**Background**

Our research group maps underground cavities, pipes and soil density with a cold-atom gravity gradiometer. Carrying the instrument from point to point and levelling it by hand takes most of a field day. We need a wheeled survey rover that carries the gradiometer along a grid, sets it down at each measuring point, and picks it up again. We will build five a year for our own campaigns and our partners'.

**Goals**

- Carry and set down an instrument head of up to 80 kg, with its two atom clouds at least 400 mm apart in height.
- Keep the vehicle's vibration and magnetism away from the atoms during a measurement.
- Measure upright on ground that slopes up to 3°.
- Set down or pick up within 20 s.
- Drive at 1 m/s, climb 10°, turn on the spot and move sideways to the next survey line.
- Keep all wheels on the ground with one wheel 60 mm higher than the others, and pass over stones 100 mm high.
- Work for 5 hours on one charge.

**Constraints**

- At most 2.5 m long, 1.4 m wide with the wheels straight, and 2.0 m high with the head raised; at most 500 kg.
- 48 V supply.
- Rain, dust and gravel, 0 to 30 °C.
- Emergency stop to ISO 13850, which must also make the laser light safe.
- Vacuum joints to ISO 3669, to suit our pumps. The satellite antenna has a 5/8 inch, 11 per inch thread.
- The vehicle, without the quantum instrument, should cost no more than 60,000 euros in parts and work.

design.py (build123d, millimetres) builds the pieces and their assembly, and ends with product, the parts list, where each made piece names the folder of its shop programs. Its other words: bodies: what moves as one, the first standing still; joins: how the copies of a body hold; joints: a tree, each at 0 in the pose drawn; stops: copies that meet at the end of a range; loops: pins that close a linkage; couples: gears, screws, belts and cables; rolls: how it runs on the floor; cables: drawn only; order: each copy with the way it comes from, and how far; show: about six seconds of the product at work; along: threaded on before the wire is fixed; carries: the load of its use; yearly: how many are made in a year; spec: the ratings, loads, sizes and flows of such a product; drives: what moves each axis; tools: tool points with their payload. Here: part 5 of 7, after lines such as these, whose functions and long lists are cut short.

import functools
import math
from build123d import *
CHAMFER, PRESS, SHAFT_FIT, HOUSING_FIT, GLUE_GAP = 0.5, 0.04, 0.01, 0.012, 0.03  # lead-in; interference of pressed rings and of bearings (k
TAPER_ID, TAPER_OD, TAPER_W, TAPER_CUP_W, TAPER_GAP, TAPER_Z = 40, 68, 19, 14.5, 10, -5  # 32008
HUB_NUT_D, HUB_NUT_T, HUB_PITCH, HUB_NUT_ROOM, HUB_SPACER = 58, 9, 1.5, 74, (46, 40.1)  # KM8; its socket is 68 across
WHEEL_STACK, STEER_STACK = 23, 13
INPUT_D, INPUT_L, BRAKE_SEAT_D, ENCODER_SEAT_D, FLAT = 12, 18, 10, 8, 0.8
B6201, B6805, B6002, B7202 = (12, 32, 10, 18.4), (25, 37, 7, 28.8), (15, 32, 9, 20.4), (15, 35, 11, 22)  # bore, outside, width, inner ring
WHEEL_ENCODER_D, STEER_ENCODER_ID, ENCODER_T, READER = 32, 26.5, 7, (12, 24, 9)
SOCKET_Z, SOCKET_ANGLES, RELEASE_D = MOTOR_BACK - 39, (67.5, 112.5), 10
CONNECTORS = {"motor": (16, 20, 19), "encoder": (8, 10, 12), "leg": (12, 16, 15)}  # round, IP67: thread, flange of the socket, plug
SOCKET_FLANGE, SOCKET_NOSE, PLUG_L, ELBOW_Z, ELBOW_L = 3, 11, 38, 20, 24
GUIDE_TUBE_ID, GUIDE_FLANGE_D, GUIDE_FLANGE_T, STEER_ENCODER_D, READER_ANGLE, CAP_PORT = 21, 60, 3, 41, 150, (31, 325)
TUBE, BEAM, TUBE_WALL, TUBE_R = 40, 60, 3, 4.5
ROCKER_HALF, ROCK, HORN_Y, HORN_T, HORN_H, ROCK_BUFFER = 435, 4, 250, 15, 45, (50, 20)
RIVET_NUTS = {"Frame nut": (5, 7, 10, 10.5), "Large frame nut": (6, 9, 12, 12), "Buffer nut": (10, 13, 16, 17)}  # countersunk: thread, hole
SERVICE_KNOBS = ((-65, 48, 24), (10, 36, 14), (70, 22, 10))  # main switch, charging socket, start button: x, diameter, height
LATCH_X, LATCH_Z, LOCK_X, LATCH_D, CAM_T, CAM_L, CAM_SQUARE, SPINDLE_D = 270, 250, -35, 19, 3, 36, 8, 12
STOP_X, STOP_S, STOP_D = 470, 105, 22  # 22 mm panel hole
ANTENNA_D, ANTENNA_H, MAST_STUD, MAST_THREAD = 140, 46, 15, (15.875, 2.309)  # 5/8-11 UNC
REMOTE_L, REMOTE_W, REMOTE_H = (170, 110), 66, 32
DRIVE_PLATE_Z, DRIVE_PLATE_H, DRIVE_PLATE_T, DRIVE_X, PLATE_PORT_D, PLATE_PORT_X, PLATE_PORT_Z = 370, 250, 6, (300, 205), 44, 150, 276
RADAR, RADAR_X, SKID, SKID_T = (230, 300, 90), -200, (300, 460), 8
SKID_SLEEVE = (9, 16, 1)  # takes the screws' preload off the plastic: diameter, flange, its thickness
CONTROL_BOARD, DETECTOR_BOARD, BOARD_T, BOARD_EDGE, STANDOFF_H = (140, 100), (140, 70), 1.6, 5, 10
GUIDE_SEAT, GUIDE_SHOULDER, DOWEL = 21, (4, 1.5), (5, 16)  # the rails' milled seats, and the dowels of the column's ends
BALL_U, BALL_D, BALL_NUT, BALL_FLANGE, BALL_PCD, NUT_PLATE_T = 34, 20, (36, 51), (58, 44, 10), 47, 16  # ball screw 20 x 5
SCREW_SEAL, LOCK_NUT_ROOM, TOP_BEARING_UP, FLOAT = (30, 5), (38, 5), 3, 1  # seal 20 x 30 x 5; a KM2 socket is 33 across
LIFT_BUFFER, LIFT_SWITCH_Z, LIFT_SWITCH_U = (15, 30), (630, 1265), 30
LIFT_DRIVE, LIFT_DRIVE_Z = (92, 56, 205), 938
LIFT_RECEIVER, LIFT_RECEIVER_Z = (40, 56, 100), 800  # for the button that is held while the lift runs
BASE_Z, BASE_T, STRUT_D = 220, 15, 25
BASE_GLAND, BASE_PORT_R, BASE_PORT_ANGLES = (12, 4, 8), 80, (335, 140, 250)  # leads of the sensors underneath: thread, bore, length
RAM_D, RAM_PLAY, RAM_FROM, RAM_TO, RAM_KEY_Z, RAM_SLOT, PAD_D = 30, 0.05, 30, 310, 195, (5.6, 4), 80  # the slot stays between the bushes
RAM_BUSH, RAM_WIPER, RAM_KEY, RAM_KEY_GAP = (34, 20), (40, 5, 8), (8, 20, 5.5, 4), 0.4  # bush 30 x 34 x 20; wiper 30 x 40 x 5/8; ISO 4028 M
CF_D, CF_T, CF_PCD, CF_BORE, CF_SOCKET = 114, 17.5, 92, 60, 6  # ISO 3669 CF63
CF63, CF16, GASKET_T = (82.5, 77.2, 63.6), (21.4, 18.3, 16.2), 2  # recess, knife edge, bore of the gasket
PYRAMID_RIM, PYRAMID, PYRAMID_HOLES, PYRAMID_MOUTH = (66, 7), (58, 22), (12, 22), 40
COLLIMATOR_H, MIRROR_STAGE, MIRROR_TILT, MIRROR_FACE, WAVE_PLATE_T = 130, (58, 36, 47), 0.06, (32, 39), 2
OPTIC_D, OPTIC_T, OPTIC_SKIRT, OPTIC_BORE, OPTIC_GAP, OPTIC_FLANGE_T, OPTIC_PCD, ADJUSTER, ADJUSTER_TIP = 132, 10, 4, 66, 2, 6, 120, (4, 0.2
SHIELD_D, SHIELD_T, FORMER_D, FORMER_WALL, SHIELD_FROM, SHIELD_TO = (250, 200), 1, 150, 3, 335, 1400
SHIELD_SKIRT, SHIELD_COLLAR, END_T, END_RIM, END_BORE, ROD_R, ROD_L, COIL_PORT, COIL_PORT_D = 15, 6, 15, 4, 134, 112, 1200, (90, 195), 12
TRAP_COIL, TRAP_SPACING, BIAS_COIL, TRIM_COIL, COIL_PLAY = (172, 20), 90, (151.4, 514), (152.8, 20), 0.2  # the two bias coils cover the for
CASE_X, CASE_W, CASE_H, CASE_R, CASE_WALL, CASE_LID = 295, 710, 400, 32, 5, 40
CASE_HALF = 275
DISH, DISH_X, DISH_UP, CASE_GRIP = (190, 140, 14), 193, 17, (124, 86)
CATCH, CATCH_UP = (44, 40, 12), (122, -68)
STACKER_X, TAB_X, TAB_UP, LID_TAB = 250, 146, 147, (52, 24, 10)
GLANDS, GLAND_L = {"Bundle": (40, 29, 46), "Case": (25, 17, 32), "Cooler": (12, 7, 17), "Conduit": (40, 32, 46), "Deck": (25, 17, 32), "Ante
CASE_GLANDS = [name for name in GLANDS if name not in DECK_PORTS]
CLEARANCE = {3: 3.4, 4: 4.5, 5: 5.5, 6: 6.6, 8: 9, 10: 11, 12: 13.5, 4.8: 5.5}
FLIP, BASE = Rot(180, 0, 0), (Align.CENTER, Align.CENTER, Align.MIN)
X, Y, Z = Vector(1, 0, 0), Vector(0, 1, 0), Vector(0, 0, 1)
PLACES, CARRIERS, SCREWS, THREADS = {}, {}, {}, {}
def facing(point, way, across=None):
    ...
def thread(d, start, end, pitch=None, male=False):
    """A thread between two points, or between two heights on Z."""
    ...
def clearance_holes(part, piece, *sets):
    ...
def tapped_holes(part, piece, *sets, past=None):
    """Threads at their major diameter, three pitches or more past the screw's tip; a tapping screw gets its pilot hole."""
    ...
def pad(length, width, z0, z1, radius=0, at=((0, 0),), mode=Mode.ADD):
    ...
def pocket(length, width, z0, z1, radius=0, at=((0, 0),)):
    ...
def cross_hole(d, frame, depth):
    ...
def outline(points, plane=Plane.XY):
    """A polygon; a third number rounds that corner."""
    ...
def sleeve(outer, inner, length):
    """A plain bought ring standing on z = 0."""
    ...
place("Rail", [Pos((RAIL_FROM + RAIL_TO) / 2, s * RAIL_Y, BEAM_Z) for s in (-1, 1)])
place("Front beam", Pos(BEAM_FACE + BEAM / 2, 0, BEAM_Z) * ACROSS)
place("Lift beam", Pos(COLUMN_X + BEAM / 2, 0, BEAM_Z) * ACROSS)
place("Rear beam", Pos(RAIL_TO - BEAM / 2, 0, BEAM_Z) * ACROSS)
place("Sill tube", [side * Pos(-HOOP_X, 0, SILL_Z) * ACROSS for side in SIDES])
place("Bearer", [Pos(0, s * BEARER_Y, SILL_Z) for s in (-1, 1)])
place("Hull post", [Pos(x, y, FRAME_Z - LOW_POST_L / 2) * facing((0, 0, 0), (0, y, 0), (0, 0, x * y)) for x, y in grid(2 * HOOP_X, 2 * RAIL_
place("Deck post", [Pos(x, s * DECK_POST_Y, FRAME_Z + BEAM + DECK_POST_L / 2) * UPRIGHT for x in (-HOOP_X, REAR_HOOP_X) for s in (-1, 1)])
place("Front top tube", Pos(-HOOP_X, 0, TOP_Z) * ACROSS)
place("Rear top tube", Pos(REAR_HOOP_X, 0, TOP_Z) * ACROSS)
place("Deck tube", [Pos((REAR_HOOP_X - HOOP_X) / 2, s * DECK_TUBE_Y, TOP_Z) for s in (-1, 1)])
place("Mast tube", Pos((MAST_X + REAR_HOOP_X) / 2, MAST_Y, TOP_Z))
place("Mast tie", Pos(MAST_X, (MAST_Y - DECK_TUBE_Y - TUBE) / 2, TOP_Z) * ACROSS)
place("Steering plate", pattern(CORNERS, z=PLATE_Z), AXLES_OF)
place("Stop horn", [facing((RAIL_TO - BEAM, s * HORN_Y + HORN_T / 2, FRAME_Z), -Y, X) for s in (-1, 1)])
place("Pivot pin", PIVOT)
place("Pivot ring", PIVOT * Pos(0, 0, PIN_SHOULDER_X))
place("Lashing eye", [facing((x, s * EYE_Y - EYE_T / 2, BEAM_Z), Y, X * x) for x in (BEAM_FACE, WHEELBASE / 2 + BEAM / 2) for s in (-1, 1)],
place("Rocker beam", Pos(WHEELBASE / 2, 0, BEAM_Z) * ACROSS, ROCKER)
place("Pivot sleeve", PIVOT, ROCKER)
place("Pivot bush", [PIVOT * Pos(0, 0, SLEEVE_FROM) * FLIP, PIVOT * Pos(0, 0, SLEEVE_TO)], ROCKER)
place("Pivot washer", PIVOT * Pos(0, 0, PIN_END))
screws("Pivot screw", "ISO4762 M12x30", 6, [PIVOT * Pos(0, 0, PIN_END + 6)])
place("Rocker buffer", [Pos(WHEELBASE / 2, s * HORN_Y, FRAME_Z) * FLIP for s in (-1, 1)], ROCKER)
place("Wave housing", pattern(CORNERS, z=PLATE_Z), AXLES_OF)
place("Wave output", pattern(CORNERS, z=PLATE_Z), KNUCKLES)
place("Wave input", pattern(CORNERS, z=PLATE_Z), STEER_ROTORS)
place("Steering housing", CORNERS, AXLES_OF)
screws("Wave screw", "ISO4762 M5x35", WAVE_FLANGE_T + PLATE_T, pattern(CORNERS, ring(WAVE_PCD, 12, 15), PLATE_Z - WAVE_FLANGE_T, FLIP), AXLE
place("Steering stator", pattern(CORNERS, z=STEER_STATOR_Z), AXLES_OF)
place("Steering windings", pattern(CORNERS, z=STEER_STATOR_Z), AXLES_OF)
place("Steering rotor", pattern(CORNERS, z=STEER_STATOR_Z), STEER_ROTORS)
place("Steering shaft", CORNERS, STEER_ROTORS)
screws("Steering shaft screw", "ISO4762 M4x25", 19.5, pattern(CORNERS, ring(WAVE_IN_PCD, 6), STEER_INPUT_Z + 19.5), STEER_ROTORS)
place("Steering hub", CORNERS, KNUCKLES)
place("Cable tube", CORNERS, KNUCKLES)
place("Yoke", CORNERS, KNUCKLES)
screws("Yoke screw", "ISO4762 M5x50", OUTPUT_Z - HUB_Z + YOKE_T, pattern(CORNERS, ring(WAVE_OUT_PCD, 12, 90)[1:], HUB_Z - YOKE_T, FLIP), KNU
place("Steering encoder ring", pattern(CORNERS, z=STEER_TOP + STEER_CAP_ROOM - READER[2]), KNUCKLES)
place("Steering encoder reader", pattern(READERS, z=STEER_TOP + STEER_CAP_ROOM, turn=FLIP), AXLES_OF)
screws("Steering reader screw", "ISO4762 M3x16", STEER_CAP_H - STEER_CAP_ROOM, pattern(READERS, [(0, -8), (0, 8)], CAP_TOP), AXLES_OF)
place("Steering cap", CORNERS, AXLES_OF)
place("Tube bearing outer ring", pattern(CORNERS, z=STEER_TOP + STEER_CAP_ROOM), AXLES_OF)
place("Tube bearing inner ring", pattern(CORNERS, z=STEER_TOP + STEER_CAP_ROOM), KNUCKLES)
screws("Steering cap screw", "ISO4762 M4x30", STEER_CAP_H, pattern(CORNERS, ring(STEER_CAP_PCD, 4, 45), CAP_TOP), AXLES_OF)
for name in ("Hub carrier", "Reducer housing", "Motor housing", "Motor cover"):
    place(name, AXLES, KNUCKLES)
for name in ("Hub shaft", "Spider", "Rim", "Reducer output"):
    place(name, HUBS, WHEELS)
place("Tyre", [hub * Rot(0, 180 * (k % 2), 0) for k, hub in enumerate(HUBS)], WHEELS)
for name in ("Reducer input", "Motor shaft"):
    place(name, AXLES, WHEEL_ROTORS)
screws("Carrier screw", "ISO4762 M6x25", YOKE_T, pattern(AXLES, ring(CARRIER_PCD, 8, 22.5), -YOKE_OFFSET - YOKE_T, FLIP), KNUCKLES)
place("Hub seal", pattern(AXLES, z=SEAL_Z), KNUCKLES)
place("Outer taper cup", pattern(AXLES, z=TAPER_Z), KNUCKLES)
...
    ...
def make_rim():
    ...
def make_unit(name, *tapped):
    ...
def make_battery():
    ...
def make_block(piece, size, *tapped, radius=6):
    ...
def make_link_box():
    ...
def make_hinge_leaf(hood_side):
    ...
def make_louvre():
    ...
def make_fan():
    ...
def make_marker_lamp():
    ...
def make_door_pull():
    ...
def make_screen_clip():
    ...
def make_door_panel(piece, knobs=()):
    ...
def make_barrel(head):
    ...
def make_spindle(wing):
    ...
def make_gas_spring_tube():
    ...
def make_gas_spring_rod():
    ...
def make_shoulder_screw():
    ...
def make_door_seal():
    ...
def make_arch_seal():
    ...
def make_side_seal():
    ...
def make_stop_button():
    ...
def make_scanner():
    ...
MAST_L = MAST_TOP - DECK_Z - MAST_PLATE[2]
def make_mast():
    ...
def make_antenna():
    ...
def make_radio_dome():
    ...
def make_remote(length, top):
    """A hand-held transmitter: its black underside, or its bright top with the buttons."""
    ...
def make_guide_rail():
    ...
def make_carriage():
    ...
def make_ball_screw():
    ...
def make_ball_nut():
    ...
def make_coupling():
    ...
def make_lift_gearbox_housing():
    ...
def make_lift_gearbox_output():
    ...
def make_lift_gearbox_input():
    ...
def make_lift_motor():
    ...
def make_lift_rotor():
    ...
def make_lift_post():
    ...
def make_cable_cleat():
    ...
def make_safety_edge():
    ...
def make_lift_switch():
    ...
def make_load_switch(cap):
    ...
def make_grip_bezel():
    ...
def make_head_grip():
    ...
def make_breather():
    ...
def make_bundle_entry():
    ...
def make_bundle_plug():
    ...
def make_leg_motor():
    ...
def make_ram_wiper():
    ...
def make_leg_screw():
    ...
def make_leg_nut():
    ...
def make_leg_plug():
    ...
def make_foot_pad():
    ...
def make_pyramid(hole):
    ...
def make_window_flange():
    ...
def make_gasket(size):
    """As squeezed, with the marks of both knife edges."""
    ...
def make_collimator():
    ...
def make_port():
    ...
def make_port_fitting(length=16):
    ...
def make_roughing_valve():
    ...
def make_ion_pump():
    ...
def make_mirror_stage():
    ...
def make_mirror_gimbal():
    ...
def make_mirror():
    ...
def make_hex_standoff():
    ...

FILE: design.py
def make_case():
    with BuildPart() as case:
        with BuildSketch(Plane.XZ):
            RectangleRounded(CASE_W, CASE_H, CASE_R)
            RectangleRounded(CASE_W - 2 * CASE_WALL, CASE_H - 2 * CASE_WALL, CASE_R - CASE_WALL, mode=Mode.SUBTRACT)
        extrude(amount=CASE_HALF, both=True)
        with Locations(*[(-CASE_W / 2, 0, z) for z in (117, -113)]):  # mould lines
            Box(2, 2 * CASE_HALF - 90, 4, mode=Mode.SUBTRACT)
        pad(CASE_W - 130, 30, CASE_H / 2, CASE_H / 2 + 5, 10, [(0, s * 215) for s in (-1, 1)])  # stacking ribs
        for name in CASE_GLANDS:
            cut_outs("Case", f"{name} gland", GLANDS[name][0] + 0.2, depth=CASE_WALL)
        cut_outs("Case", "Heat exchanger", 180, 200, 10, CASE_WALL)
        clearance_holes(case, "Case", "Isolator screw", "Heat exchanger screw")
        tapped_holes(case, "Case", "Catch screw", past=0.5)
    return case.part


def make_case_lid():
    inside = CASE_W - 2 * CASE_WALL - 0.4, CASE_H - 2 * CASE_WALL - 0.4
    with BuildPart() as lid:
        pad(CASE_W, CASE_H, 0, CASE_LID, CASE_R)
        fillet(lid.edges().group_by(Axis.Z)[-1], 10)
        pad(*inside, -8, 0, CASE_R - CASE_WALL)
        pocket(inside[0] - 8, inside[1] - 8, -8, CASE_LID - DISH[2] - CASE_WALL, CASE_R - 9)
        with BuildSketch(Plane.XY.offset(CASE_LID)):
            with Locations((-DISH_X, DISH_UP), (DISH_X, DISH_UP)):
                RectangleRounded(*DISH[:2], 58)
        extrude(amount=-DISH[2], taper=25, mode=Mode.SUBTRACT)
        rib_x = CASE_W / 2 - CATCH[0] - 12
        pad(14, CASE_H - 100, CASE_LID, CASE_LID + 7, 6, [(s * rib_x, -12) for s in (-1, 1)])
        pad(CATCH[0], 12, CASE_LID, CASE_LID + 14, 5, [(s * (rib_x + 18), y + k * (CATCH[1] / 2 + 10)) for s in (-1, 1) for y in CATCH_UP for k in (-1, 1)])  # guards of the catches
        with Locations((12, DISH_UP - 6, CASE_LID)):  # pressure valve
            Cone(34, 24, 10, align=BASE)
    return lid.part


def make_case_handle():
    with BuildPart() as handle:
        pad(*CASE_GRIP, 0, 3, 10)
        pad(CASE_GRIP[0] - 8, CASE_GRIP[1] - 12, 3, 13, 10)
        pocket(CASE_GRIP[0] - 28, CASE_GRIP[1] - 42, 3, 13, 5, [(0, 4)])
        for d, length, y in ((12, CASE_GRIP[0] - 12, CASE_GRIP[1] / 2 - 12), (20, CASE_GRIP[0] - 24, 17 - CASE_GRIP[1] / 2)):  # hinge and grip of the bail
            with Locations(facing((0, y, 12), X)):
                Cylinder(d / 2, length)
    return handle.part


def make_lid_stacker():
    with BuildPart() as block:
        extrude(outline([(-36, 0), (0, 0), (0, -CASE_LID + 8), (14, -CASE_LID + 8), (10, 30, 10), (-36, 30, 5)], Plane.YZ), 48, both=True)
        for x in (-30, 30):  # its rivets
            cross_hole(9, facing((x, 13, -6), Y), 4)
        pocket(72, 26, 26, 30, 4, [(0, -16)])
    return block.part


def make_catch_strap():
    with BuildPart() as strap:
        pad(CASE_LID + 32, CATCH[1], 0, 5, 0, [(CASE_LID / 2 - 16, 0)])
        clearance_holes(strap, "Catch strap", "Catch screw")
    return strap.part


def make_case_catch():
    with BuildPart() as catch:
        pad(CATCH[2], CATCH[1], -CATCH[0], 5, 2, [(CASE_LID + CATCH[2] / 2, 0)])
        with Locations(facing((CASE_LID + CATCH[2], 0, -18), X)):
            Cylinder(13, 7, align=BASE)
    return catch.part

# ======== Assembly
def copies(name, shape):
    return [at * shape for at in PLACES[name]]


if __name__ == "__main__":
    assembly = Compound(children=[
        *copies("Rail", make_rail()),  # Rail
        *copies("Front beam", make_front_beam()),  # Front beam
        *copies("Lift beam", make_lift_beam()),  # Lift beam
        *copies("Rear beam", make_rear_beam()),  # Rear beam
        *copies("Sill tube", make_sill_tube()),  # Sill tube
        *copies("Bearer", make_bearer()),  # Bearer
        *copies("Hull post", make_hull_post()),  # Hull post
        *copies("Deck post", make_deck_post()),  # Deck post
        *copies("Front top tube", make_front_top_tube()),  # Front top tube
        *copies("Rear top tube", make_rear_top_tube()),  # Rear top tube
        *copies("Deck tube", make_deck_tube()),  # Deck tube
        *copies("Mast tube", make_mast_tube()),  # Mast tube
        *copies("Mast tie", make_mast_tie()),  # Mast tie
        *copies("Spring lug", make_spring_lug()),  # Spring lug
        *copies("Frame nut", make_rivet_nut("Frame nut")),  # Frame nut
        *copies("Large frame nut", make_rivet_nut("Large frame nut")),  # Large frame nut
        *copies("Steering plate", make_steering_plate()),  # Steering plate
        *copies("Stop horn", make_stop_horn()),  # Stop horn
        *copies("Pivot pin", make_pivot_pin()),  # Pivot pin
        *copies("Pivot ring", make_pivot_ring()),  # Pivot ring
        *copies("Lashing eye", make_lashing_eye()),  # Lashing eye
        *copies("Rocker beam", make_rocker_beam()),  # Rocker beam
        *copies("Pivot sleeve", make_pivot_sleeve()),  # Pivot sleeve
        *copies("Pivot bush", make_pivot_bush()),  # Pivot bush
        *copies("Pivot washer", make_pivot_washer()),  # Pivot washer
        *copies("Pivot screw", make_screw("Pivot screw")),  # Pivot screw
        *copies("Rocker buffer", make_buffer(ROCK_BUFFER, 10, 28)),  # Rocker buffer
        *copies("Buffer nut", make_rivet_nut("Buffer nut")),  # Buffer nut
        *copies("Wave housing", make_wave_housing()),  # Wave housing
        *copies("Wave output", make_wave_output()),  # Wave output
        *copies("Wave input", make_wave_input()),  # Wave input
        *copies("Steering housing", make_steering_housing()),  # Steering housing
        *copies("Wave screw", make_screw("Wave screw")),  # Wave screw
        *copies("Steering stator", make_stator(STEER_STACK)),  # Steering stator
        *copies("Steering windings", make_windings(STEER_STACK)),  # Steering windings
        *copies("Steering rotor", make_rotor(STEER_STACK)),  # Steering rotor
        *copies("Steering shaft", make_steering_shaft()),  # Steering shaft
        *copies("Steering shaft screw", make_screw("Steering shaft screw")),  # Steering shaft screw
        *copies("Steering hub", make_steering_hub()),  # Steering hub
        *copies("Cable tube", make_cable_tube()),  # Cable tube
        *copies("Yoke", make_yoke()),  # Yoke
        *copies("Yoke screw", make_screw("Yoke screw")),  # Yoke screw
        *copies("Steering encoder ring", sleeve(STEER_ENCODER_D, STEER_ENCODER_ID, ENCODER_T)),  # Steering encoder ring
        *copies("Steering encoder reader", make_reader("Steering encoder reader", ["Steering reader screw"])),  # Steering encoder reader
        *copies("Steering reader screw", make_screw("Steering reader screw")),  # Steering reader screw
        *copies("Steering cap", make_steering_cap()),  # Steering cap
        *copies("Tube bearing outer ring", make_outer_ring(B6805)),  # Tube bearing outer ring
        *copies("Tube bearing inner ring", make_inner_ring(B6805)),  # Tube bearing inner ring
        *copies("Steering cap screw", make_screw("Steering cap screw")),  # Steering cap screw
        *copies("Hub carrier", make_hub_carrier()),  # Hub carrier
        *copies("Reducer housing", make_reducer_housing()),  # Reducer housing
        *copies("Motor housing", make_motor_housing()),  # Motor housing
        *copies("Motor cover", make_motor_cover()),  # Motor cover
        *copies("Hub shaft", make_hub_shaft()),  # Hub shaft
        *copies("Spider", make_spider()),  # Spider
        *copies("Rim", make_rim()),  # Rim
        *copies("Reducer output", make_reducer_output()),  # Reducer output
        *copies("Tyre", make_tyre()),  # Tyre
        *copies("Reducer input", make_reducer_input()),  # Reducer input
        *copies("Motor shaft", make_motor_shaft()),  # Motor shaft
        *copies("Carrier screw", make_screw("Carrier screw")),  # Carrier screw
        *copies("Hub seal", make_hub_seal()),  # Hub seal
        *copies("Outer taper cup", make_taper_cup()),  # Outer taper cup
        *copies("Outer taper cone", make_taper_cone()),  # Outer taper cone
        *copies("Inner taper cup", make_taper_cup()),  # Inner taper cup
        *copies("Inner taper cone", make_taper_cone()),  # Inner taper cone
        *copies("Hub nut", make_lock_nut(TAPER_ID, HUB_NUT_D, HUB_NUT_T)),  # Hub nut
        *copies("Hub spacer", make_hub_spacer()),  # Hub spacer
        *copies("Spider screw", make_screw("Spider screw")),  # Spider screw
        *copies("Rim screw", make_screw("Rim screw")),  # Rim screw
        *copies("Wheel stator", make_stator(WHEEL_STACK)),  # Wheel stator
        *copies("Wheel windings", make_windings(WHEEL_STACK)),  # Wheel windings
        *copies("Wheel rotor", make_rotor(WHEEL_STACK)),  # Wheel rotor
        *copies("Motor bearing outer ring", make_outer_ring(B6201)),  # Motor bearing outer ring
        *copies("Motor bearing inner ring", make_inner_ring(B6201)),  # Motor bearing inner ring
        *copies("Brake body", make_brake_body()),  # Brake body
        *copies("Brake disc", make_brake_disc()),  # Brake disc
        *copies("Brake screw", make_screw("Brake screw")),  # Brake screw
        *copies("Wheel encoder ring", sleeve(WHEEL_ENCODER_D, ENCODER_SEAT_D, ENCODER_T)),  # Wheel encoder ring
        *copies("Wheel encoder reader", make_reader("Wheel encoder reader", clear=["Wheel reader screw"])),  # Wheel encoder reader
        *copies("Wheel reader screw", make_screw("Wheel reader screw")),  # Wheel reader screw
        *copies("Tie screw", make_screw("Tie screw")),  # Tie screw
        *copies("Release plug", make_release_plug()),  # Release plug
        *copies("Motor socket", make_panel_socket("motor")),  # Motor socket
        *copies("Wheel motor plug", make_straight_plug("motor")),  # Wheel motor plug
        *copies("Steering motor plug", make_angled_plug("motor")),  # Steering motor plug
        *copies("Encoder socket", make_panel_socket("encoder")),  # Encoder socket
        *copies("Wheel encoder plug", make_straight_plug("encoder")),  # Wheel encoder plug
        *copies("Steering encoder plug", make_angled_plug("encoder")),  # Steering encoder plug
        *copies("Floor", make_floor()),  # Floor
        *copies("Floor screw", make_screw("Floor screw")),  # Floor screw
        *copies("Radar skid", make_radar_skid()),  # Radar skid
        *copies("Skid sleeve", lathe_form((-SKID_T, SKID_SLEEVE[0], 0, *SKID_SLEEVE[1:]), (-SKID_T, CLEARANCE[6], SKID_SLEEVE[2]))),  # Skid sleeve
        *copies("Radar", make_block("Radar", RADAR, "Radar screw")),  # Radar
        *copies("Radar screw", make_screw("Radar screw")),  # Radar screw
        *copies("Skid screw", make_screw("Skid screw")),  # Skid screw
        *copies("Front arch", make_front_arch()),  # Front arch
        *copies("Rear arch", make_rear_arch()),  # Rear arch
        *copies("Arch screw", make_screw("Arch screw")),  # Arch screw
        *copies("Battery tray", make_battery_tray()),  # Battery tray
        *copies("Battery", make_battery()),  # Battery
        *copies("Battery screw", make_screw("Battery screw")),  # Battery screw
        *copies("Main fuse", lathe_form((-10, 8, 0, 22, FUSE_H), edge=1)),  # Main fuse
        *copies("Left drive plate", make_left_drive_plate()),  # Left drive plate
        *copies("Right drive plate", make_right_drive_plate()),  # Right drive plate
        *copies("Drive plate screw", make_screw("Drive plate screw")),  # Drive plate screw
        *copies("Wheel drive", make_unit("Wheel drive")),  # Wheel drive
        *copies("Steering drive", make_unit("Steering drive")),  # Steering drive
        *copies("Computer", make_unit("Computer")),  # Computer
        *copies("Control converter", make_unit("Control converter")),  # Control converter
        *copies("Navigation unit", make_unit("Navigation unit")),  # Navigation unit
        *copies("Safety relay", make_unit("Safety relay")),  # Safety relay
        *copies("Instrument converter", make_unit("Instrument converter")),  # Instrument converter
        *copies("Fuse block", make_unit("Fuse block")),  # Fuse block
        *copies("Contactor", make_unit("Contactor")),  # Contactor
        *copies("Control board", make_control_board()),  # Control board
        *copies("Hood", make_hood()),  # Hood
        *copies("Front wall", make_front_wall()),  # Front wall
        *copies("Rear wall", make_rear_wall()),  # Rear wall
        *copies("Gutter", make_gutter()),  # Gutter
        *copies("Deck screw", make_screw("Deck screw")),  # Deck screw
        *copies("Wall screw", make_screw("Wall screw")),  # Wall screw
        *copies("Wall shim", make_wall_shim()),  # Wall shim
        *copies("Door", make_door()),  # Door
        *copies("Door rib", make_door_rib()),  # Door rib
        *copies("Door seal", make_door_seal()),  # Door seal
        *copies("Arch seal", make_arch_seal()),  # Arch seal
        *copies("Door sill", make_door_sill()),  # Door sill
        *copies("Side seal", make_side_seal()),  # Side seal
        *copies("Gas spring tube", make_gas_spring_tube()),  # Gas spring tube
        *copies("Gas spring rod", make_gas_spring_rod()),  # Gas spring rod
        *copies("Shoulder screw", make_shoulder_screw()),  # Shoulder screw
        *copies("Hinge hood leaf", make_hinge_leaf(True)),  # Hinge hood leaf
        *copies("Hinge door leaf", make_hinge_leaf(False)),  # Hinge door leaf
        *copies("Hood hinge screw", make_screw("Hood hinge screw")),  # Hood hinge screw
        *copies("Hood hinge nut", make_clinch_nut(5)),  # Hood hinge nut
        *copies("Door hinge screw", make_screw("Door hinge screw")),  # Door hinge screw
        *copies("Door hinge nut", make_clinch_nut(5)),  # Door hinge nut
        *copies("Louvre", make_louvre()),  # Louvre
        *copies("Louvre screw", make_screw("Louvre screw")),  # Louvre screw
        *copies("Door nut", make_clinch_nut(5)),  # Door nut
        *copies("Fan", make_fan()),  # Fan
        *copies("Fan screw", make_screw("Fan screw")),  # Fan screw
        *copies("Door pull", make_door_pull()),  # Door pull
        *copies("Pull screw", make_screw("Pull screw")),  # Pull screw
        *copies("Screen", make_door_panel("Screen")),  # Screen
        *copies("Service panel", make_door_panel("Service panel", SERVICE_KNOBS)),  # Service panel
        *copies("Screen clip", make_screen_clip()),  # Screen clip
        *copies("Screen screw", make_screw("Screen screw")),  # Screen screw
        *copies("Door latch", make_barrel(24)),  # Door latch
        *copies("Latch wing", make_spindle(True)),  # Latch wing
        *copies("Door lock", make_barrel(30)),  # Door lock
        *copies("Lock plug", make_spindle(False)),  # Lock plug
        *copies("Latch nut", make_nut(LATCH_D, 22, 2)),  # Latch nut
        *copies("Latch cam", make_latch_cam()),  # Latch cam
        *copies("Cam screw", make_screw("Cam screw")),  # Cam screw
        *copies("Stop button", make_stop_button()),  # Stop button
        *copies("Stop collar", sleeve(60, STOP_D, 1.5)),  # Stop collar
        *copies("Stop nut", make_nut(STOP_D, 28, 6)),  # Stop nut
        *copies("Scanner link box", make_link_box()),  # Scanner link box
        *copies("Link box screw", make_screw("Link box screw")),  # Link box screw
        *copies("Scanner bracket", make_scanner_bracket()),  # Scanner bracket
        *copies("Scanner", make_scanner()),  # Scanner
        *copies("Scanner screw", make_screw("Scanner screw")),  # Scanner screw
        *copies("Bracket screw", make_screw("Bracket screw")),  # Bracket screw
        *copies("Mast plate", make_mast_plate()),  # Mast plate
        *copies("Mast plate screw", make_screw("Mast plate screw")),  # Mast plate screw
        *copies("Mast knob", make_screw("Mast knob")),  # Mast knob
        *copies("Deck nut", make_clinch_nut(6)),  # Deck nut
        *copies("Mast", make_mast()),  # Mast
        *copies("Antenna", make_antenna()),  # Antenna
        *copies("Radio dome", make_radio_dome()),  # Radio dome
        *copies("Dome nut", make_nut(16, 22, 5)),  # Dome nut
        *copies("Left cheek", make_left_cheek()),  # Left cheek
        *copies("Right cheek", make_right_cheek()),  # Right cheek
        *copies("Left end box", make_left_end_box()),  # Left end box
        *copies("Right end box", make_right_end_box()),  # Right end box
        *copies("Cheek screw", make_screw("Cheek screw")),  # Cheek screw
        *copies("End box screw", make_screw("End box screw")),  # End box screw
        *copies("Marker lamp", make_marker_lamp()),  # Marker lamp
        *copies("Lamp screw", make_screw("Lamp screw")),  # Lamp screw
        *copies("Radio stop", make_remote(REMOTE_L[0], False)),  # Radio stop
        *copies("Radio stop top", make_remote(REMOTE_L[0], True)),  # Radio stop top
        *copies("Hand controller", make_remote(REMOTE_L[1], False)),  # Hand controller
        *copies("Hand controller top", make_remote(REMOTE_L[1], True)),  # Hand controller top
        *copies("Column", make_column()),  # Column
        *copies("Bearing block", make_bearing_block()),  # Bearing block
        *copies("Column top", make_column_top()),  # Column top
        *copies("Cover strip", make_cover_strip()),  # Cover strip
        *copies("Guide rail", make_guide_rail()),  # Guide rail
        *copies("Carriage", make_carriage()),  # Carriage
        *copies("Guide screw", make_screw("Guide screw")),  # Guide screw
        *copies("Saddle", make_saddle()),  # Saddle
        *copies("Carriage screw", make_screw("Carriage screw")),  # Carriage screw
        *copies("Nut plate", make_nut_plate()),  # Nut plate
        *copies("Nut plate screw", make_screw("Nut plate screw")),  # Nut plate screw
        *copies("Ball screw", make_ball_screw()),  # Ball screw
        *copies("Ball nut", make_ball_nut()),  # Ball nut
        *copies("Ball nut screw", make_screw("Ball nut screw")),  # Ball nut screw
        *copies("Thrust bearing outer ring", make_outer_ring(B7202)),  # Thrust bearing outer ring
        *copies("Thrust bearing inner ring", make_inner_ring(B7202)),  # Thrust bearing inner ring
        *copies("Screw lock nut", make_lock_nut(B7202[0], 25, 8)),  # Screw lock nut
        *copies("Bearing retainer", make_bearing_retainer()),  # Bearing retainer
        *copies("Screw seal", sleeve(SCREW_SEAL[0] + 0.3, BALL_D, SCREW_SEAL[1])),  # Screw seal
        *copies("Column dowel", lathe_form((0, *DOWEL), edge=0.5)),  # Column dowel
        *copies("Top bearing outer ring", make_outer_ring(B6002)),  # Top bearing outer ring
        *copies("Top bearing inner ring", make_inner_ring(B6002)),  # Top bearing inner ring
        *copies("Block screw", make_screw("Block screw")),  # Block screw
        *copies("Column top screw", make_screw("Column top screw")),  # Column top screw
        *copies("Strip screw", make_screw("Strip screw")),  # Strip screw
        *copies("Coupling", make_coupling()),  # Coupling
        *copies("Gearbox mount", make_gearbox_mount()),  # Gearbox mount
        *copies("Lift gearbox housing", make_lift_gearbox_housing()),  # Lift gearbox housing
        *copies("Lift gearbox output", make_lift_gearbox_output()),  # Lift gearbox output
        *copies("Lift gearbox input", make_lift_gearbox_input()),  # Lift gearbox input
        *copies("Gearbox screw", make_screw("Gearbox screw")),  # Gearbox screw
        *copies("Mount screw", make_screw("Mount screw")),  # Mount screw
        *copies("Retainer screw", make_screw("Retainer screw")),  # Retainer screw
        *copies("Lift motor", make_lift_motor()),  # Lift motor
        *copies("Lift rotor", make_lift_rotor()),  # Lift rotor
        *copies("Lift motor screw", make_screw("Lift motor screw")),  # Lift motor screw
        *copies("Lift buffer", make_buffer(LIFT_BUFFER, 4, 10)),  # Lift buffer
        *copies("Lift switch", make_lift_switch()),  # Lift switch
        *copies("Low column screw", make_screw("Low column screw")),  # Low column screw
        *copies("High column screw", make_screw("High column screw")),  # High column screw
        *copies("Column cap", make_column_cap()),  # Column cap
        *copies("Column cap screw", make_screw("Column cap screw")),  # Column cap screw
        *copies("Lift post", make_lift_post()),  # Lift post
        *copies("Post tie", make_post_tie()),  # Post tie
        *copies("Post screw", make_screw("Post screw")),  # Post screw
        *copies("Cable cleat", make_cable_cleat()),  # Cable cleat
        *copies("Lift receiver", make_block("Lift receiver", LIFT_RECEIVER, "Lift drive screw")),  # Lift receiver
        *copies("Lift drive", make_block("Lift drive", LIFT_DRIVE, "Lift drive screw")),  # Lift drive
        *copies("Lift drive screw", make_screw("Lift drive screw")),  # Lift drive screw
        *copies("Cradle face", make_cradle_face()),  # Cradle face
        *copies("Cradle screw", make_screw("Cradle screw")),  # Cradle screw
        *copies("Cradle spine", make_cradle_spine()),  # Cradle spine
        *copies("Safety edge", make_safety_edge()),  # Safety edge
        *copies("Cradle back", make_cradle_back()),  # Cradle back
        *copies("Cradle arm", make_cradle_arm()),  # Cradle arm
        *copies("Cradle tip", make_cradle_tip()),  # Cradle tip
        *copies("Cradle web", make_cradle_web()),  # Cradle web
        *copies("Cone pad", make_cone_pad()),  # Cone pad
        *copies("Pad screw", make_screw("Pad screw")),  # Pad screw
        *copies("Pad nut", make_nyloc(8, 13, 6.8, 9.2)),  # Pad nut
        *copies("Pad sleeve", make_pad_sleeve()),  # Pad sleeve
        *copies("Cone block", make_cone_block()),  # Cone block
        *copies("Cone", make_cone()),  # Cone
        *copies("Cone screw", make_screw("Cone screw")),  # Cone screw
        *copies("Rear cone screw", make_screw("Rear cone screw")),  # Rear cone screw
        *copies("Load switch", make_load_switch(False)),  # Load switch
        *copies("Load switch cap", make_load_switch(True)),  # Load switch cap
        *copies("Load switch screw", make_screw("Load switch screw")),  # Load switch screw
        *copies("Tripod plate", make_tripod_plate()),  # Tripod plate
        *copies("Base gland", make_gland(*BASE_GLAND)),  # Base gland
        *copies("Lower strut", make_lower_strut()),  # Lower strut
        *copies("Upper strut", make_upper_strut()),  # Upper strut
        *copies("Lower shell", make_lower_shell()),  # Lower shell
        *copies("Upper shell", make_upper_shell()),  # Upper shell
        *copies("Shell gasket", make_shell_gasket()),  # Shell gasket
        *copies("Lower gasket", make_lower_gasket()),  # Lower gasket
        *copies("Collar", make_collar()),  # Collar
        *copies("Head lid", make_head_lid()),  # Head lid
        *copies("Strut foot screw", make_screw("Strut foot screw")),  # Strut foot screw
        *copies("Collar screw", make_screw("Collar screw")),  # Collar screw
        *copies("Upper strut screw", make_screw("Upper strut screw")),  # Upper strut screw
        *copies("Lid screw", make_screw("Lid screw")),  # Lid screw
        *copies("Shell knob", make_screw("Shell knob")),  # Shell knob
        *copies("Shell screw", make_screw("Shell screw")),  # Shell screw
        *copies("Collar block", make_collar_block()),  # Collar block
        *copies("Socket", make_socket()),  # Socket
        *copies("Socket screw", make_screw("Socket screw")),  # Socket screw
        *copies("Collar block screw", make_screw("Collar block screw")),  # Collar block screw
        *copies("Grip bezel", make_grip_bezel()),  # Grip bezel
        *copies("Head grip", make_head_grip()),  # Head grip
        *copies("Breather", make_breather()),  # Breather
        *copies("Grip screw", make_screw("Grip screw")),  # Grip screw
        *copies("Seam bar", make_seam_bar()),  # Seam bar
        *copies("Seam screw", make_screw("Seam screw")),  # Seam screw
        *copies("Seam cover", make_seam_cover()),  # Seam cover
        *copies("Bundle entry", make_bundle_entry()),  # Bundle entry
        *copies("Entry screw", make_screw("Entry screw")),  # Entry screw
        *copies("Bundle plug", make_bundle_plug()),  # Bundle plug
        *copies("Head hatch", make_head_hatch()),  # Head hatch
        *copies("Hatch gasket", make_hatch_gasket()),  # Hatch gasket
        *copies("Hatch screw", make_screw("Hatch screw")),  # Hatch screw
        *copies("Hatch nut", make_clinch_nut(5)),  # Hatch nut
        *copies("Leg socket", make_panel_socket("leg", 8)),  # Leg socket
        *copies("Leg socket nut", make_nut(12, 14, 3)),  # Leg socket nut
        *copies("Leg lead plug", make_straight_plug("leg")),  # Leg lead plug
        *copies("Leg guide", make_leg_guide()),  # Leg guide
        *copies("Ram bush", lathe_form((0, RAM_BUSH[0] + PRESS, RAM_BUSH[1]), (0, RAM_D, RAM_BUSH[1]), 0.4)),  # Ram bush
        *copies("Ram wiper", make_ram_wiper()),  # Ram wiper
        *copies("Leg tube", make_leg_tube()),  # Leg tube
        *copies("Leg cap", make_leg_cap()),  # Leg cap
        *copies("Leg motor", make_leg_motor()),  # Leg motor
        *copies("Leg plug", make_leg_plug()),  # Leg plug
        *copies("Leg plug nut", make_nut(12, 15, 3)),  # Leg plug nut
        *copies("Leg screw", make_leg_screw()),  # Leg screw
        *copies("Leg nut", make_leg_nut()),  # Leg nut
        *copies("Ram", make_ram()),  # Ram
        *copies("Foot pad", make_foot_pad()),  # Foot pad
        *copies("Leg foot screw", make_screw("Leg foot screw")),  # Leg foot screw
        *copies("Leg cap screw", make_screw("Leg cap screw")),  # Leg cap screw
        *copies("Ram key screw", make_set_screw(*RAM_KEY)),  # Ram key screw
        *copies("Ram key nut", make_nut(8, 13, 4)),  # Ram key nut
        *copies("Base flange", make_base_flange()),  # Base flange
        *copies("Base flange screw", make_screw("Base flange screw")),  # Base flange screw
        *copies("Foot tube", make_foot_tube()),  # Foot tube
        *copies("Stage tube", make_stage_tube()),  # Stage tube
        *copies("Seat flange", make_seat_flange()),  # Seat flange
        *copies("Bolt flange", make_bolt_flange()),  # Bolt flange
        *copies("Copper gasket", make_gasket(CF63)),  # Copper gasket
        *copies("Flange screw", make_screw("Flange screw")),  # Flange screw
        *copies("Window screw", make_screw("Window screw")),  # Window screw
        *copies("Lower pyramid", make_pyramid(PYRAMID_HOLES[0])),  # Lower pyramid
        *copies("Upper pyramid", make_pyramid(PYRAMID_HOLES[1])),  # Upper pyramid
        *copies("Window flange", make_window_flange()),  # Window flange
        *copies("Window", lathe_form((0, CF_BORE + 4, 8))),  # Window
        *copies("Collimator mount", make_collimator_mount()),  # Collimator mount
        *copies("Collimator mount screw", make_screw("Collimator mount screw")),  # Collimator mount screw
        *copies("Collimator", make_collimator()),  # Collimator
        *copies("Collimator adjuster", make_set_screw(ADJUSTER[0], ADJUSTER[2], 2, ADJUSTER_TIP)),  # Collimator adjuster
        *copies("Collimator screw", make_screw("Collimator screw")),  # Collimator screw
        *copies("Detector port", make_port()),  # Detector port
        *copies("Photodiode row", make_port_fitting()),  # Photodiode row
        *copies("Dispenser port", make_port()),  # Dispenser port
        *copies("Rubidium dispenser", make_port_fitting()),  # Rubidium dispenser
        *copies("Pump port", make_port()),  # Pump port
        *copies("Ion pump", make_ion_pump()),  # Ion pump
        *copies("Mirror port", make_port()),  # Mirror port
        *copies("Mirror feedthrough", make_port_fitting()),  # Mirror feedthrough
        *copies("Valve port", make_port()),  # Valve port
        *copies("Roughing valve", make_roughing_valve()),  # Roughing valve
        *copies("Port screw", make_screw("Port screw")),  # Port screw
        *copies("Port seal", make_gasket(CF16)),  # Port seal
        *copies("Mirror stage", make_mirror_stage()),  # Mirror stage
        *copies("Mirror gimbal", make_mirror_gimbal()),  # Mirror gimbal
        *copies("Mirror", make_mirror()),  # Mirror
        *copies("Wave plate", lathe_form((0, MIRROR_FACE[0], WAVE_PLATE_T))),  # Wave plate
        *copies("Mirror stage screw", make_vented_screw("Mirror stage screw")),  # Mirror stage screw
        *copies("Shield rod", lathe_form((-ROD_L, 6, 0))),  # Shield rod
        *copies("Shield spacer", sleeve(12, 6.4, SHIELD_FROM - BASE_Z)),  # Shield spacer
        *copies("Shield nut", make_nut(6, 10, 5.2)),  # Shield nut
        *copies("Shield end", make_shield_end()),  # Shield end
        *copies("Outer shield cap", make_shield_cap(0)),  # Outer shield cap
        *copies("Inner shield cap", make_shield_cap(1)),  # Inner shield cap
        *copies("Outer shield", make_outer_shield()),  # Outer shield
        *copies("Inner shield", make_inner_shield()),  # Inner shield
        *copies("Coil former", make_coil_former()),  # Coil former
        *copies("Trap coil", sleeve(TRAP_COIL[0], BIAS_COIL[0] + COIL_PLAY, TRAP_COIL[1])),  # Trap coil
        *copies("Bias coil", sleeve(BIAS_COIL[0], FORMER_D + COIL_PLAY, BIAS_COIL[1])),  # Bias coil
        *copies("Trim coil", sleeve(TRIM_COIL[0], BIAS_COIL[0] + COIL_PLAY, TRIM_COIL[1])),  # Trim coil
        *copies("Detector board", make_detector_board()),  # Detector board
        *copies("Heater", make_unit("Heater")),  # Heater
        *copies("Accelerometer", make_unit("Accelerometer")),  # Accelerometer
        *copies("Tiltmeter", make_unit("Tiltmeter")),  # Tiltmeter
        *copies("Barometer", make_unit("Barometer")),  # Barometer
        *copies("Control standoff", sleeve(4.2, 3, STANDOFF_H + DRIVE_PLATE_T)),  # Control standoff
        *copies("Control board screw", make_screw("Control board screw")),  # Control board screw
        *copies("Detector standoff", make_hex_standoff()),  # Detector standoff
        *copies("Detector board screw", make_screw("Detector board screw")),  # Detector board screw
        *copies("Isolator", make_isolator()),  # Isolator
        *copies("Isolator screw", make_screw("Isolator screw")),  # Isolator screw
        *copies("Case", make_case()),  # Case
        *copies("Case lid", make_case_lid()),  # Case lid
        *copies("Case handle", make_case_handle()),  # Case handle
        *copies("Lid stacker", make_lid_stacker()),  # Lid stacker
        *copies("Lid tab", make_block("Lid tab", LID_TAB, radius=4)),  # Lid tab
        *copies("Case catch", make_case_catch()),  # Case catch
        *copies("Catch strap", make_catch_strap()),  # Catch strap
        *copies("Catch screw", make_screw("Catch screw")),  # Catch screw
        *copies("Bundle gland", make_case_gland("Bundle")),  # Bundle gland
        *copies("Case gland", make_case_gland("Case")),  # Case gland
        *copies("Cooler gland", make_case_gland("Cooler")),  # Cooler gland
        *copies("Bundle gland nut", make_gland_nut("Bundle")),  # Bundle gland nut
        *copies("Case gland nut", make_gland_nut("Case")),  # Case gland nut
        *copies("Cooler gland nut", make_gland_nut("Cooler")),  # Cooler gland nut
        *copies("Conduit gland", make_case_gland("Conduit")),  # Conduit gland
        *copies("Conduit gland nut", make_gland_nut("Conduit")),  # Conduit gland nut
        *copies("Deck gland", make_case_gland("Deck")),  # Deck gland
        *copies("Deck gland nut", make_gland_nut("Deck")),  # Deck gland nut
        *copies("Antenna gland", make_case_gland("Antenna")),  # Antenna gland
        *copies("Antenna gland nut", make_gland_nut("Antenna")),  # Antenna gland nut
        *copies("Arch grommet", make_grommet("Arch grommet")),  # Arch grommet
        *copies("Large grommet", make_grommet("Large grommet")),  # Large grommet
        *copies("Rack tray", make_rack_tray()),  # Rack tray
        *copies("Power supply", make_unit("Power supply", "Laser screw", "Synthesiser screw")),  # Power supply
        *copies("Laser", make_unit("Laser")),  # Laser
        *copies("Synthesiser", make_unit("Synthesiser", "Instrument computer screw")),  # Synthesiser
        *copies("Instrument computer", make_unit("Instrument computer")),  # Instrument computer
        *copies("Heat exchanger", make_unit("Heat exchanger")),  # Heat exchanger
        *copies("Unit screw", make_screw("Unit screw")),  # Unit screw
        *copies("Power supply screw", make_screw("Power supply screw")),  # Power supply screw
        *copies("Synthesiser screw", make_screw("Synthesiser screw")),  # Synthesiser screw
        *copies("Instrument computer screw", make_screw("Instrument computer screw")),  # Instrument computer screw
        *copies("Laser screw", make_screw("Laser screw")),  # Laser screw
        *copies("Heat exchanger screw", make_screw("Heat exchanger screw")),  # Heat exchanger screw
        *copies("Heat exchanger nut", make_nyloc(4, 7, 3.2, 5)),  # Heat exchanger nut
        *copies("Sensor screw", make_screw("Sensor screw")),  # Sensor screw
    ])


# ======== The product
def made(material, finish, *names):
    return {name: {"folder": name.lower().replace(" ", "_"), "material": material, "finish": finish} for name in names}


def standard(size, *names):
    return {name: {"bought": size} for name in names}


def bought(what, *parts):
    """A unit as sold, part by part: name, material, finish, grams and any threads of its own."""
    tapped = lambda name: [t for threads in THREADS.get(name, {}).values() for t in threads]
    return {name: {"bought": what, "material": material, "finish": finish, "grams": grams, **({"threads": own + tapped(name)} if own + tapped(name) else {})}
            for name, material, finish, grams, *own in parts}


def titanium(name, kind="cap screw"):
    """Screws that stand near the atoms are not magnetic."""
    d, length = SCREWS[name]["d"], SCREWS[name]["length"]
    return bought(f"{kind} M{d} x {length}, ISO 4762, titanium grade 5, silver-plated", (name, "titanium", "titanium", round(d ** 2 * (length + 2.3 * d) / 290, 1), thread(d, 0, -length, male=True)))


def socket_threads(kind, tail=4):
    return [thread(CONNECTORS[kind][0], *ends, 1, True) for ends in ((0, -tail), (SOCKET_FLANGE, SOCKET_NOSE))]


def plug_thread(kind):
    return thread(CONNECTORS[kind][0], SOCKET_FLANGE + 1, SOCKET_NOSE, 1)


def every(name, share=(0, 1)):
    """The copies of a piece: the k-th of n even shares of them, or those whose place passes a test."""
    if callable(share):
        return [f"{name}-{k + 1}" for k, at in enumerate(PLACES[name]) if share(at.position)]
    count = len(PLACES[name]) // share[1]
    return [f"{name}-{k + 1}" for k in range(share[0] * count, (share[0] + 1) * count)]


def frame_of(copy):
    name, number = copy.rsplit("-", 1)
    return PLACES[name][int(number) - 1]


def joined(kind, name, *others):
    """Each copy of a piece with the nearest copy of the others."""
    near = lambda a: min((b for other in others for b in every(other)), key=lambda b: (frame_of(a).position - frame_of(b).position).length)
    return [[a, near(a), kind] for a in every(name)]


def all_joined(kind, names, other):
    return [[a, b, kind] for name in names for a in every(name) for b in every(other)]

def riveted(nut, *tubes):
    """Each rivet nut with the tube whose wall it sits in."""
    off_axis = lambda a, b: math.hypot(*tuple((frame_of(b).inverse() * frame_of(a)).position)[1:])
    return [[a, min((b for tube in tubes for b in every(tube)), key=lambda b: off_axis(a, b)), "stake"] for a in every(nut)]


def xyz(vector):
    return [round(v, 4) + 0 for v in vector]


def put(names, way, travel, share=(0, 1)):
    """Steps that bring the pieces in together from the side that the first one's own frame calls way."""
    steps = {}
    for together in zip(*[every(name, share) for name in names.split(", ")]):
        steps.setdefault(tuple(xyz(Plane(frame_of(together[0])).from_local_coords(way) - frame_of(together[0]).position)), []).append(together)
    alone = ", " in names
    return [{"put": list(copies_), "from": list(direction), "travel": travel} for direction, sets in steps.items() for copies_ in (sets if alone else [[c for c, in sets]])]


def screw_in(names, share=(0, 1)):
    return [step for name in names.split(", ") for step in put(name, Z, SCREWS[name]["length"] + 1, share)]


def tuck_in(name, travel, then, share=(0, 1)):
    """Steps for pieces that come in sideways, from where then() says, before they go home along their own axis."""
    return [{"put": [copy], "path": [xyz(Plane(frame_of(copy)).z_dir * travel), xyz(then(frame_of(copy).position))]} for copy in every(name, share)]


def group(name, way, travel, steps):
    return [{"group": name, "steps": steps}, {"put": [f"@{name}"], "from": xyz(way), "travel": travel}]


STEEL, ALLOY, SHEET = "structural steel S355", "aluminium 6061-T6", "aluminium 5052-H32"
BLACK, ANTHRACITE, WHITE, RED = "#17181a paint", "#2b2e31 paint", "#f1f1ee paint", "#a3161f paint"
BLACK_PLASTIC, GREY_PLASTIC, WHITE_PLASTIC, DARK_PLASTIC = "black plastic", "grey plastic", "#ecece8 plastic", "#26282b plastic"
pieces = {
    **made(STEEL, BLACK, "Rail", "Front beam", "Lift beam", "Rear beam", "Sill tube", "Bearer", "Hull post", "Deck post", "Front top tube", "Rear top tube", "Deck tube", "Mast tube", "Mast tie",
           "Steering plate", "Spring lug", "Pad sleeve", "Stop horn", "Lashing eye", "Pivot pin", "Rocker beam", "Pivot sleeve", "Yoke", "Cradle face", "Cradle spine", "Cradle back", "Cradle arm", "Cradle tip", "Cradle web"),
    **made("steel C45", "blackened steel", "Hub shaft", "Hub spacer", "Motor shaft", "Pivot ring", "Pivot washer"),
    **made("stainless steel 304", "stainless steel", "Latch cam", "Ram", "Cone"),
    **made(ALLOY, "aluminium", "Steering housing", "Steering shaft", "Steering cap", "Cable tube", "Bearing block", "Column top", "Bearing retainer", "Gearbox mount", "Nut plate", "Column",
           "Tripod plate", "Lower strut", "Upper strut", "Leg guide", "Leg tube", "Coil former", "Door rib", "Seam bar", "Shield end", "Collimator mount"),
    **made(ALLOY, BLACK, "Hub carrier", "Motor housing", "Motor cover", "Mast plate", "Cone pad", "Cone block", "Collar block", "Post tie"),
    **made(ALLOY, RED, "Spider", "Steering hub"),
    **made(ALLOY, WHITE, "Collar", "Head lid", "Socket"),
    **made("aluminium 7075-T6", "aluminium", "Saddle"),
    **made(SHEET, ANTHRACITE, "Hood", "Front wall", "Rear wall", "Gutter", "Door", "Door sill"),  # all sheet edges, here and below, are deburred and rounded by 0.3 before bending, except the clinch nuts' holes, whose edges the nuts grip
    **made(SHEET, BLACK, "Floor", "Front arch", "Rear arch"),
    **made(SHEET, "aluminium", "Battery tray", "Left drive plate", "Right drive plate", "Cover strip", "Rack tray", "Wall shim"),
    **made(SHEET, RED, "Scanner bracket"),
    **made(SHEET, WHITE, "Lower shell", "Upper shell"),
    **made("PA12", ANTHRACITE, "Left cheek", "Right cheek", "Left end box", "Right end box"),
    **made("PA12", "#62666a paint", "Column cap", "Seam cover"),
    **made("PA12", WHITE, "Leg cap", "Head hatch"),
    **made("acetal (POM)", BLACK_PLASTIC, "Radar skid"),
    **made("titanium grade 2", "titanium", "Base flange", "Seat flange", "Bolt flange", "Foot tube", "Stage tube"),
    **made("foam", "#e4e4e0 rubber", "Shell gasket", "Lower gasket"),  # closed-cell EPDM sponge, self-adhesive
    **made("FR4", "green plastic", "Control board", "Detector board"),
    **{name: {"bought": s["size"]} for name, s in SCREWS.items() if s["kind"] != "KNOB"},  # in metal, outside the chamber and its optics, they go in with medium threadlocker, which no join lists
    "Screen screw": {"bought": SCREWS["Screen screw"]["size"], "finish": "stainless steel"},
    **{name: titanium(name)[name] for name in ("Flange screw", "Window screw", "Port screw", "Collimator mount screw", "Collimator screw")},  # they go in dry
    **titanium("Mirror stage screw", "vented cap screw"),  # in the vacuum: cleaned for it, dry, and bored through, so that their holes are pumped out
    **standard("CLINCH M5", "Hood hinge nut", "Door hinge nut", "Door nut", "Hatch nut"), **standard("ISO2338 5x16", "Column dowel"), **standard("CLINCH M6", "Deck nut"), **standard("STANDOFF M3x16", "Control standoff"),
    **standard("ISO4035 M8", "Ram key nut"), **standard("ISO7040 M8", "Pad nut"), **standard("ISO10511 M4", "Heat exchanger nut"),
    **standard("BEARING 6805", "Tube bearing outer ring", "Tube bearing inner ring"), **standard("BEARING 6201", "Motor bearing outer ring", "Motor bearing inner ring"),
    **standard("BEARING 6002", "Top bearing outer ring", "Top bearing inner ring"),
    # Frame and running gear
    **{name: {**bought(f"countersunk blind rivet nut M{d}, sheet 1.5-4, steel", (name, "steel", "zinc steel", round(d ** 2 / 11), thread(d, -TUBE_WALL - 1.5, -length)))[name], "set": True}
       for name, (d, _, _, length) in RIVET_NUTS.items()},
    **bought("flanged composite bush 40 x 44 x 26", ("Pivot bush", "bronze", "bronze", 65)),
    **bought("rubber buffer 50 x 20 with M10 stud, 4 kN", ("Rocker buffer", "rubber on steel", "black rubber", 95, thread(10, 0, -28, male=True))),
    **bought("strain wave reducer, hollow unit 32, 100 to 1, 137 N m, with crossed roller output bearing and seals",
             ("Wave housing", "steel", "steel", 1900), ("Wave output", "steel", "steel", 1050), ("Wave input", "steel", "steel", 600)),
    **bought("frameless torque motor 85 x 13, 48 V 200 W, 1.4 N m, Hall sensors",
             ("Steering stator", "steel", "steel", 190), ("Steering windings", "copper", "copper", 120), ("Steering rotor", "steel", "steel", 90)),
    **bought("frameless torque motor 85 x 23, 48 V 500 W, 1.9 N m, Hall sensors",
             ("Wheel stator", "steel", "steel", 330), ("Wheel windings", "copper", "copper", 170), ("Wheel rotor", "steel", "steel", 160)),
    **bought("magnetic encoder ring and reader 41, absolute 18 bit, 5 V", ("Steering encoder ring", "steel", "steel", 35), ("Steering encoder reader", "aluminium", BLACK_PLASTIC, 8)),
    **bought("magnetic encoder ring and reader 32, 12800 steps, 5 V", ("Wheel encoder ring", "steel", "steel", 30), ("Wheel encoder reader", "aluminium", BLACK_PLASTIC, 8)),
    **bought("planetary reducer 80, 50 to 1, 95 N m, keyed output 20", ("Reducer housing", "steel", "steel", 1100), ("Reducer output", "steel", "steel", 900), ("Reducer input", "steel", "steel", 70)),
    **bought("spring-applied brake 2 N m, 24 V 11 W, with two release screws", ("Brake body", "steel", "zinc steel", 480), ("Brake disc", "steel", "steel", 50)),
    **bought("taper roller bearing 32008, 40 x 68 x 19, outer", ("Outer taper cup", "steel", "steel", 89), ("Outer taper cone", "steel", "steel", 181)),
    **bought("taper roller bearing 32008, 40 x 68 x 19, inner", ("Inner taper cup", "steel", "steel", 89), ("Inner taper cone", "steel", "steel", 181)),
    **bought("shaft seal 50 x 72 x 8 AS, NBR", ("Hub seal", "rubber NBR", "black rubber", 37)),
    **bought("self-locking bearing nut M40 x 1.5, size KM8", ("Hub nut", "steel", "steel", 85, thread(TAPER_ID, 0, HUB_NUT_T, HUB_PITCH))),
    **bought("screw plug DIN 908 M10 x 1, with its seal", ("Release plug", "steel", "zinc steel", 7, thread(RELEASE_D, 0, -8, 1, True))),
    **bought("panel socket M16, 6 poles, 25 A, IP67", ("Motor socket", "brass", "nickel", 18, *socket_threads("motor"))),
    **bought("panel socket M8, 8 poles, IP67", ("Encoder socket", "brass", "nickel", 5, *socket_threads("encoder"))),
    **bought("straight plug M16, 6 poles, 25 A, IP67", ("Wheel motor plug", "plastic", BLACK_PLASTIC, 30, plug_thread("motor"))),
    **bought("straight plug M8, 8 poles, IP67", ("Wheel encoder plug", "plastic", BLACK_PLASTIC, 10, plug_thread("encoder"))),
    **bought("angled plug M16, 6 poles, 25 A, IP67", ("Steering motor plug", "plastic", BLACK_PLASTIC, 32, plug_thread("motor"))),
    **bought("angled plug M8, 8 poles, IP67", ("Steering encoder plug", "plastic", BLACK_PLASTIC, 11, plug_thread("encoder"))),
    **bought("pneumatic tyre 16 x 6.5-8 with bar tread on its 8 inch rim, 280 kg", ("Tyre", "rubber", "#1d1d1e rubber", 4200), ("Rim", "aluminium", "#b4b8bc paint", 1000)),
    # Electrics of the carrier
    **bought("LiFePO4 battery 48 V 100 Ah with protection board and thermistor, 100 A", ("Battery", "plastic", BLACK_PLASTIC, 45000, thread(8, Vector(*BATTERY_POSTS[1], POST_TOP), Vector(*BATTERY_POSTS[1], POST_TOP - 12)))),
    **bought("terminal fuse 58 V 125 A on its M8 stud", ("Main fuse", "copper", "red plastic", 60, thread(8, 0, -10, male=True))),
    **bought("ground-penetrating radar antenna 400 MHz, PoE 8 W", ("Radar", "plastic", GREY_PLASTIC, 3500)),
    **bought("flanged compression limiter M6 x 8", ("Skid sleeve", "stainless steel", "stainless steel", 3)),
    **bought("servo drive 48 V 30 A, 60 A peak, with STO and brake output", ("Wheel drive", "aluminium", BLACK, 330)),
    **bought("servo drive 48 V 10 A, 20 A peak, with STO", ("Steering drive", "aluminium", BLACK, 300)),
    **bought("servo drive 48 V 10 A, 20 A peak, IP65, with STO, brake output and monitored inputs for safety edges and for a hold-to-run button", ("Lift drive", "aluminium", BLACK, 1100)),
    **bought("radio receiver for the radio stop's hold-to-run button, PL d, two contacts, 24 V 2 W, IP65, with brass inserts", ("Lift receiver", "plastic", BLACK_PLASTIC, 250)),
    **bought("fanless computer 24 V 60 W with CAN, WiFi and an Ethernet switch that gives 40 W more as PoE", ("Computer", "aluminium", "aluminium", 1900)),
    **bought("DC converter 48 V to 24 V 15 A", ("Control converter", "aluminium", "aluminium", 650)),
    **bought("DC converter 48 V to 24 V 25 A, isolated", ("Instrument converter", "aluminium", "aluminium", 1200)),
    **bought("RTK receiver with inertial unit, PoE 4 W", ("Navigation unit", "aluminium", RED, 220)),
    **bought("safety relay 24 V, two channels, 6 A contacts for contactor, STO, legs and laser, monitored reset, with radio stop receiver", ("Safety relay", "plastic", "yellow plastic", 300)),
    **bought("fuse block 58 V 150 A, eight electronic fuses that reset with the main switch, and return bar", ("Fuse block", "plastic", BLACK_PLASTIC, 420)),
    **bought("contactor 48 V 150 A, coil 24 V 4 W", ("Contactor", "plastic", BLACK_PLASTIC, 430)),
    **bought("fan 120 x 25, 24 V 3 W", ("Fan", "plastic", BLACK_PLASTIC, 150)),
    **bought("touch screen 10 inch, PoE 12 W, rear mount", ("Screen", "aluminium", "#45484c plastic", 1300)),
    **bought("service panel with main switch 150 A, charging socket and start button", ("Service panel", "plastic", BLACK_PLASTIC, 1100)),
    **bought("emergency stop mushroom switch M22, short body, two channels 24 V 2 A", ("Stop button", "plastic", "red plastic", 60, thread(STOP_D, 0, -12, 1, True)), ("Stop collar", "plastic", "yellow plastic", 4)),
    **bought("panel nut M22 x 1", ("Stop nut", "plastic", BLACK_PLASTIC, 3, thread(STOP_D, 0, 6, 1))),
    **bought("3D laser scanner, 16 beams, 12 V 8 W", ("Scanner", "aluminium", "aluminium", 830)),
    **bought("scanner interface box, PoE to 12 V, with brass inserts", ("Scanner link box", "plastic", BLACK_PLASTIC, 140)),
    **bought("LED marker lamp 24 V 2 W, with brass inserts", ("Marker lamp", "plastic", "#8e1219 plastic", 30)),
    **bought("survey pole 600, carbon, 5/8-11 studs", ("Mast", "plastic", BLACK_PLASTIC, 290, thread(MAST_THREAD[0], 0, -MAST_STUD, MAST_THREAD[1], True), thread(MAST_THREAD[0], MAST_L, MAST_L + MAST_STUD, MAST_THREAD[1], True))),
    **bought("GNSS antenna, 5 V, 5/8-11 mount", ("Antenna", "plastic", WHITE_PLASTIC, 400, thread(MAST_THREAD[0], 0, 18, MAST_THREAD[1]))),
    **bought("WiFi and 4G dome antenna, M16 stud", ("Radio dome", "plastic", BLACK_PLASTIC, 260, thread(16, 0, -12, 1.5, True))),
    **bought("panel nut M16 x 1.5", ("Dome nut", "brass", "nickel", 8, thread(16, 0, 5, 1.5))),
    **bought("radio stop transmitter with a hold-to-run button for the lift, PL d, and its own cell", ("Radio stop", "plastic", BLACK_PLASTIC, 180), ("Radio stop top", "plastic", "#d9741c plastic", 120)),
    **bought("radio hand controller with its own cell", ("Hand controller", "plastic", BLACK_PLASTIC, 120), ("Hand controller top", "plastic", "#b58a4a plastic", 80)),
    # Door fittings
    **bought("butt hinge 50 x 50", ("Hinge hood leaf", "zinc", BLACK, 38), ("Hinge door leaf", "zinc", BLACK, 32)),
    **bought("louvred filter grille 148 for a 120 fan", ("Louvre", "plastic", DARK_PLASTIC, 225)),
    **bought("recessed pull 136 x 86", ("Door pull", "plastic", BLACK_PLASTIC, 70)),
    **bought("oblong washer 24 x 10 for M5, stainless", ("Screen clip", "stainless steel", "stainless steel", 2.3)),
    **bought("quarter-turn latch 19 with wing", ("Door latch", "zinc", "chrome", 25, thread(LATCH_D, 0, 0.1 - CAM_DEPTH, 1, True)), ("Latch wing", "zinc", "chrome", 45, thread(6, -CAM_DEPTH - CAM_T, 1))),
    **bought("cam lock 19", ("Door lock", "zinc", "chrome", 30, thread(LATCH_D, 0, 0.1 - CAM_DEPTH, 1, True)), ("Lock plug", "zinc", "chrome", 10, thread(6, -CAM_DEPTH - CAM_T, 1))),
    **bought("gas spring with eyes 8/18, stroke 200, length 485, 80 N", ("Gas spring tube", "steel", BLACK, 158), ("Gas spring rod", "steel", "chrome", 115)),
    **bought("shoulder screw 8 x 12, M6, ISO 7379, 12.9", ("Shoulder screw", "steel", "blackened steel", 12, thread(6, 0, -11, male=True))),
    **bought("half-round soft EPDM sponge profile 6 x 3, self-adhesive", ("Door seal", "foam", "black rubber", 2)),
    **bought("soft EPDM sponge strip 9 x 3, self-adhesive", ("Arch seal", "foam", "black rubber", 1.3)),
    **bought("EPDM strip 25 x 2, self-adhesive", ("Side seal", "rubber EPDM", "black rubber", 16)),
    **bought("panel nut M19 x 1", ("Latch nut", "steel", "zinc steel", 3, thread(LATCH_D, 0, 2, 1))),
    # Lift
    **bought("profile rail 20, 720 long, tapped M6 from below, and carriages", ("Guide rail", "steel", "steel", 1580), ("Carriage", "steel", "steel", 300)),
    **bought("ball screw and nut 20 x 5, ends machined", ("Ball screw", "steel", "steel", 1900, thread(B7202[0], -31, -22, 1, True)), ("Ball nut", "steel", "steel", 320)),
    **bought("angular contact bearing 7202, 15 x 35 x 11", ("Thrust bearing outer ring", "steel", "steel", 28), ("Thrust bearing inner ring", "steel", "steel", 17)),
    **bought("shaft seal 20 x 30 x 5, NBR", ("Screw seal", "rubber NBR", "black rubber", 5)),
